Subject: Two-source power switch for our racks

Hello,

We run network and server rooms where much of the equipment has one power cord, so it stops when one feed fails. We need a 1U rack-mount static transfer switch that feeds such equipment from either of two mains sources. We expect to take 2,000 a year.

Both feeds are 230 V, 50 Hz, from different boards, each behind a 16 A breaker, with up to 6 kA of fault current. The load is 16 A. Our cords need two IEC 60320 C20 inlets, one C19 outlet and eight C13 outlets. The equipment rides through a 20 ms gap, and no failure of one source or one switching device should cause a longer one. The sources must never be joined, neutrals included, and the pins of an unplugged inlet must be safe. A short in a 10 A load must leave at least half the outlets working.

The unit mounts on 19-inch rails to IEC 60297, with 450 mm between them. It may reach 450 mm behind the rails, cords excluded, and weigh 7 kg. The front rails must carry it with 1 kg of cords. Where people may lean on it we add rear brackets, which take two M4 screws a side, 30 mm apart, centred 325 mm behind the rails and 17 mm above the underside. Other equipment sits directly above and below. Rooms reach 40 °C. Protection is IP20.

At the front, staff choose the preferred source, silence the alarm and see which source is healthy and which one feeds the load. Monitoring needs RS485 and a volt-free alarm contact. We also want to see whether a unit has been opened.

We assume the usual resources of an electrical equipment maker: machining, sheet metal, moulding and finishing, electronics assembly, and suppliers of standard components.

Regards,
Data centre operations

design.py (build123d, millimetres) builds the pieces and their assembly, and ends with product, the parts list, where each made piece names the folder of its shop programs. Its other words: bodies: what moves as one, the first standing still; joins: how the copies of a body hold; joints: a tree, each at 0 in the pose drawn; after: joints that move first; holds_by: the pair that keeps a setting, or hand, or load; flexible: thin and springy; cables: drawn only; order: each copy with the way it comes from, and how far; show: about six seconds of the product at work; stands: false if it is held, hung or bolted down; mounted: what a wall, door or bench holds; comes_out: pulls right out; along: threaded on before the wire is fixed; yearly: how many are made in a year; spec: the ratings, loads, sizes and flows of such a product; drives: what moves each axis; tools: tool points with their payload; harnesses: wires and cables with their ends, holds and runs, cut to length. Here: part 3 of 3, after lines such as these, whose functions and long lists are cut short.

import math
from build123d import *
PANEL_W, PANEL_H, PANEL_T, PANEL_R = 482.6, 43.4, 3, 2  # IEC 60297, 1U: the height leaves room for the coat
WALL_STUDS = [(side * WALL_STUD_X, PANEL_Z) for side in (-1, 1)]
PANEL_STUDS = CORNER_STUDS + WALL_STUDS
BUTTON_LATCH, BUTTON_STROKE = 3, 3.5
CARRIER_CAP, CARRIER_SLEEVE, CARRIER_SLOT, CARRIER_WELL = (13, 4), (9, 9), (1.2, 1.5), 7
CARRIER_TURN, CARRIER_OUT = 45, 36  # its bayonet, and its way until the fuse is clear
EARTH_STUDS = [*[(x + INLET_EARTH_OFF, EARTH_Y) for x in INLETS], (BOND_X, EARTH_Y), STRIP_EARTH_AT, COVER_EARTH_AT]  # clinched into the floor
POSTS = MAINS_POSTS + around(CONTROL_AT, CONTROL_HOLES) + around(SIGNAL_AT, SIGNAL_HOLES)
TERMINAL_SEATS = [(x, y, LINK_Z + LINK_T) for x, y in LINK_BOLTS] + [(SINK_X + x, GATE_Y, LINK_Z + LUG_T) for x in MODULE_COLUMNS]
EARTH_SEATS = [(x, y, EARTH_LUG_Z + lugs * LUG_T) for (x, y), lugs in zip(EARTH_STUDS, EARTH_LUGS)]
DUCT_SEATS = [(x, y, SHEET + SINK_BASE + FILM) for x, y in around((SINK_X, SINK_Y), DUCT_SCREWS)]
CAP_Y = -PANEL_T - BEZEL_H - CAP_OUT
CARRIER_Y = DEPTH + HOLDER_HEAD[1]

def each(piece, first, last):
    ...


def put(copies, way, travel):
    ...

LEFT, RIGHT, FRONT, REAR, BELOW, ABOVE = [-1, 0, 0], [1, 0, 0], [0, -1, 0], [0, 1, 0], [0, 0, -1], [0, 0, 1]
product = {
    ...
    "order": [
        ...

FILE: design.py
        {"group": "front", "steps": [
            {"put": ["Front panel-1"]},
            put(each("Panel stud", 1, len(PANEL_STUDS)) + each("Board stud", 1, 2), REAR, 15),  # then the panel is coated
            put(["Transfer switch-1", "Transfer button-1"], FRONT, 30),
            put(["Mute switch-1", "Mute button-1"], FRONT, 30),
            put(["Transfer switch nut-1", "Mute switch nut-1"], REAR, 30),
            put(each("Spacer", 1, 2), REAR, 25),
            put(["@lamps"], REAR, 30),
            put(each("Washer", 5, 6), REAR, 20),
            put(each("Nut M3", 1, 2), REAR, 20),  # locked with varnish
        ]},
        put(["@front"], FRONT, 30),
        put(each("Stud washer", 1, len(WALL_STUDS)), REAR, 15),
        put(each("Flange nut", 1, len(PANEL_STUDS)), REAR, 15),

        *[put([f"Fuse holder-{k}"], REAR, 45) for k in (1, 2)],
        put(each("Fuse holder nut", 1, 2), FRONT, 45),
        put(each("Inlet", 1, 2) + ["Outlet-1"] + each("Outlet strip", 1, 2), REAR, 40),
        put(["Toothed washer-6"], REAR, 15),
        put(["Bonding screw-1"], REAR, 20),
        *[put(each(piece, 1, len(EARTH_STUDS)), ABOVE, 45) for piece in ("Toothed washer", "Conical washer", "Nut M4")],

        {"group": "fans", "steps": [
            {"put": ["Fan bracket-1"]},
            put(each("Clinch nut", 13, 16), LEFT, 20),
            *[put([f"Fan frame-{k}", f"Fan rotor-{k}"], LEFT, 20) for k in (1, 2)],
            put(each("Tapping screw", 1, 8), RIGHT, 25),
        ]},
        put(["@fans"], ABOVE, 45),
        put(each("Case screw", 13, 16), RIGHT, 10),

        {"group": "thyristor stack", "steps": [
            {"put": ["Heat sink-1"]},
            put(each("Thyristor module", 1, 4) + ["Thermistor-1", "Air duct-1"], ABOVE, 35),  # the modules lie on thermal paste
            put(each("Lock washer", 1, 8) + each("Washer", 1, 4), ABOVE, 35),
            put(each("Module screw", 1, 8) + each("Pan screw", len(POSTS) + 1, len(POSTS + DUCT_SEATS) + 1), ABOVE, 40),
        ]},
        put(["@thyristor stack"], ABOVE, 45),
        put(each("Floor screw", 1, 6), BELOW, 12),

        put(["Insulating sheet-1"] + each("Tie mount", 1, 9), ABOVE, 45),
        {"group": "power board", "steps": [
            {"put": ["Power board-1"]},
            put(each("Board terminal", 1, 6) + each("Board tab", 1, 10) + each("Fuse clip", 1, 8) + each("Current transformer", 1, 4), ABOVE, 20),
        ]},
        put(["@power board"], ABOVE, 45),
        *[put([f"Supply {part}-{k}" for part in ("board", "coils", "capacitors", "connectors")], ABOVE, 45) for k in (1, 2)],
        put(["Control board-1"], ABOVE, 45),
        {"group": "signal board", "steps": [{"put": ["Signal board-1"]}, put(["Signal header-1"], ABOVE, 10)]},
        {"put": ["@signal board"], "path": [[0, -2, 0], [0, 0, 5], [0, -13, 0], [0, 0, 40]]},
        put(each("Pan screw", 1, len(POSTS)), ABOVE, 45),

        put(each("Output link", 1, 2), ABOVE, 30),
        {"put": each("Input link", 1, 4), "path": [[0, 0, 1], [0, -29.5, 0], [0, 0, 30]]},  # through the current transformers
        put(each("Conical washer", len(EARTH_SEATS) + 1, len(EARTH_SEATS + TERMINAL_SEATS)), ABOVE, 30),
        put(each("Terminal screw", 1, 22), ABOVE, 35),
        put(each("Fuse", 1, 4), ABOVE, 30),
        *[step for k in (1, 2) for step in (
            {"group": f"outlet fuse {k}", "steps": [{"put": [f"Fuse carrier-{k}"]}, put([f"Outlet fuse-{k}"], FRONT, 10)]},
            put([f"@outlet fuse {k}"], REAR, CARRIER_OUT))],

        {"group": "lid", "steps": [{"put": ["Cover-1"]}, put(["Earth tab-1"], BELOW, 20)]},  # then the cover is coated
        put(["@lid"], ABOVE, 20),
        put(each("Case screw", 1, 6), ABOVE, 10),
        put(each("Case screw", 7, 9), LEFT, 30),
        put(each("Case screw", 10, 12), RIGHT, 30),
        put(["Tamper label-1"], ABOVE, 5),
    ],
    "show": [
        {"move": {"carrier 1.turn": CARRIER_TURN}, "seconds": 0.25},
        {"move": {"carrier 1.slide": CARRIER_OUT}, "seconds": 0.5},
        {"move": {"carrier 1.slide": 0}, "seconds": 0.5},
        {"move": {"carrier 1.turn": 0}, "seconds": 0.25},
        {"light": True, "seconds": 0.5},
        {"move": {"transfer": BUTTON_STROKE - BUTTON_LATCH, "fan 1": 360, "fan 2": 360}, "seconds": 0.5, "steady": True},
        {"move": {"transfer": -BUTTON_LATCH, "fan 1": 1080, "fan 2": 1080}, "seconds": 1, "steady": True},
        {"move": {"mute": BUTTON_STROKE, "fan 1": 1620, "fan 2": 1620}, "seconds": 0.75, "steady": True},
        {"move": {"mute": 0, "fan 1": 2160, "fan 2": 2160}, "seconds": 0.75, "steady": True},
        {"move": {"transfer": BUTTON_STROKE - BUTTON_LATCH, "fan 1": 2880, "fan 2": 2880}, "seconds": 1, "steady": True},
        {"move": {"transfer": 0, "fan 1": 3240, "fan 2": 3240}, "seconds": 0.5, "steady": True},
    ],
    "stands": False,
    "mounted": ["Front panel-1"],  # the ears bear the unit and its cords; the rack's rear brackets go on the side walls' M4 nuts
    "spec": {
        "size": [PANEL_W, CARRIER_Y + CARRIER_CAP[1] - CAP_Y, PANEL_H],
        "grams": 6000,
        "volts": 230, "amps": 16, "hz": 50, "ka": 6, "bil_kv": 2.5, "watts_lost": 55, "cooling": "forced air", "ip": 20,  # design ratings, not type tested
        "mates": [["Front panel-1", "rack 19"], ["Fuse-1", "fuse 10x38"], ["Fuse clip-1", "holder 10x38"], ["Outlet fuse-1", "fuse 6x32"],
                  ["Thyristor module-1", "module SOT-227"], ["Heat sink-1", "sink SOT-227"],
                  ["Inlet-1", "IEC 60320 C20"], ["Outlet-1", "IEC 60320 C19"], ["Outlet strip-1", "IEC 60320 C13"]],
        "swap": {"pull": FRONT, "grip": "Front panel-1", "release": "four rack screws", "live": False, "tools": True},
    },
}
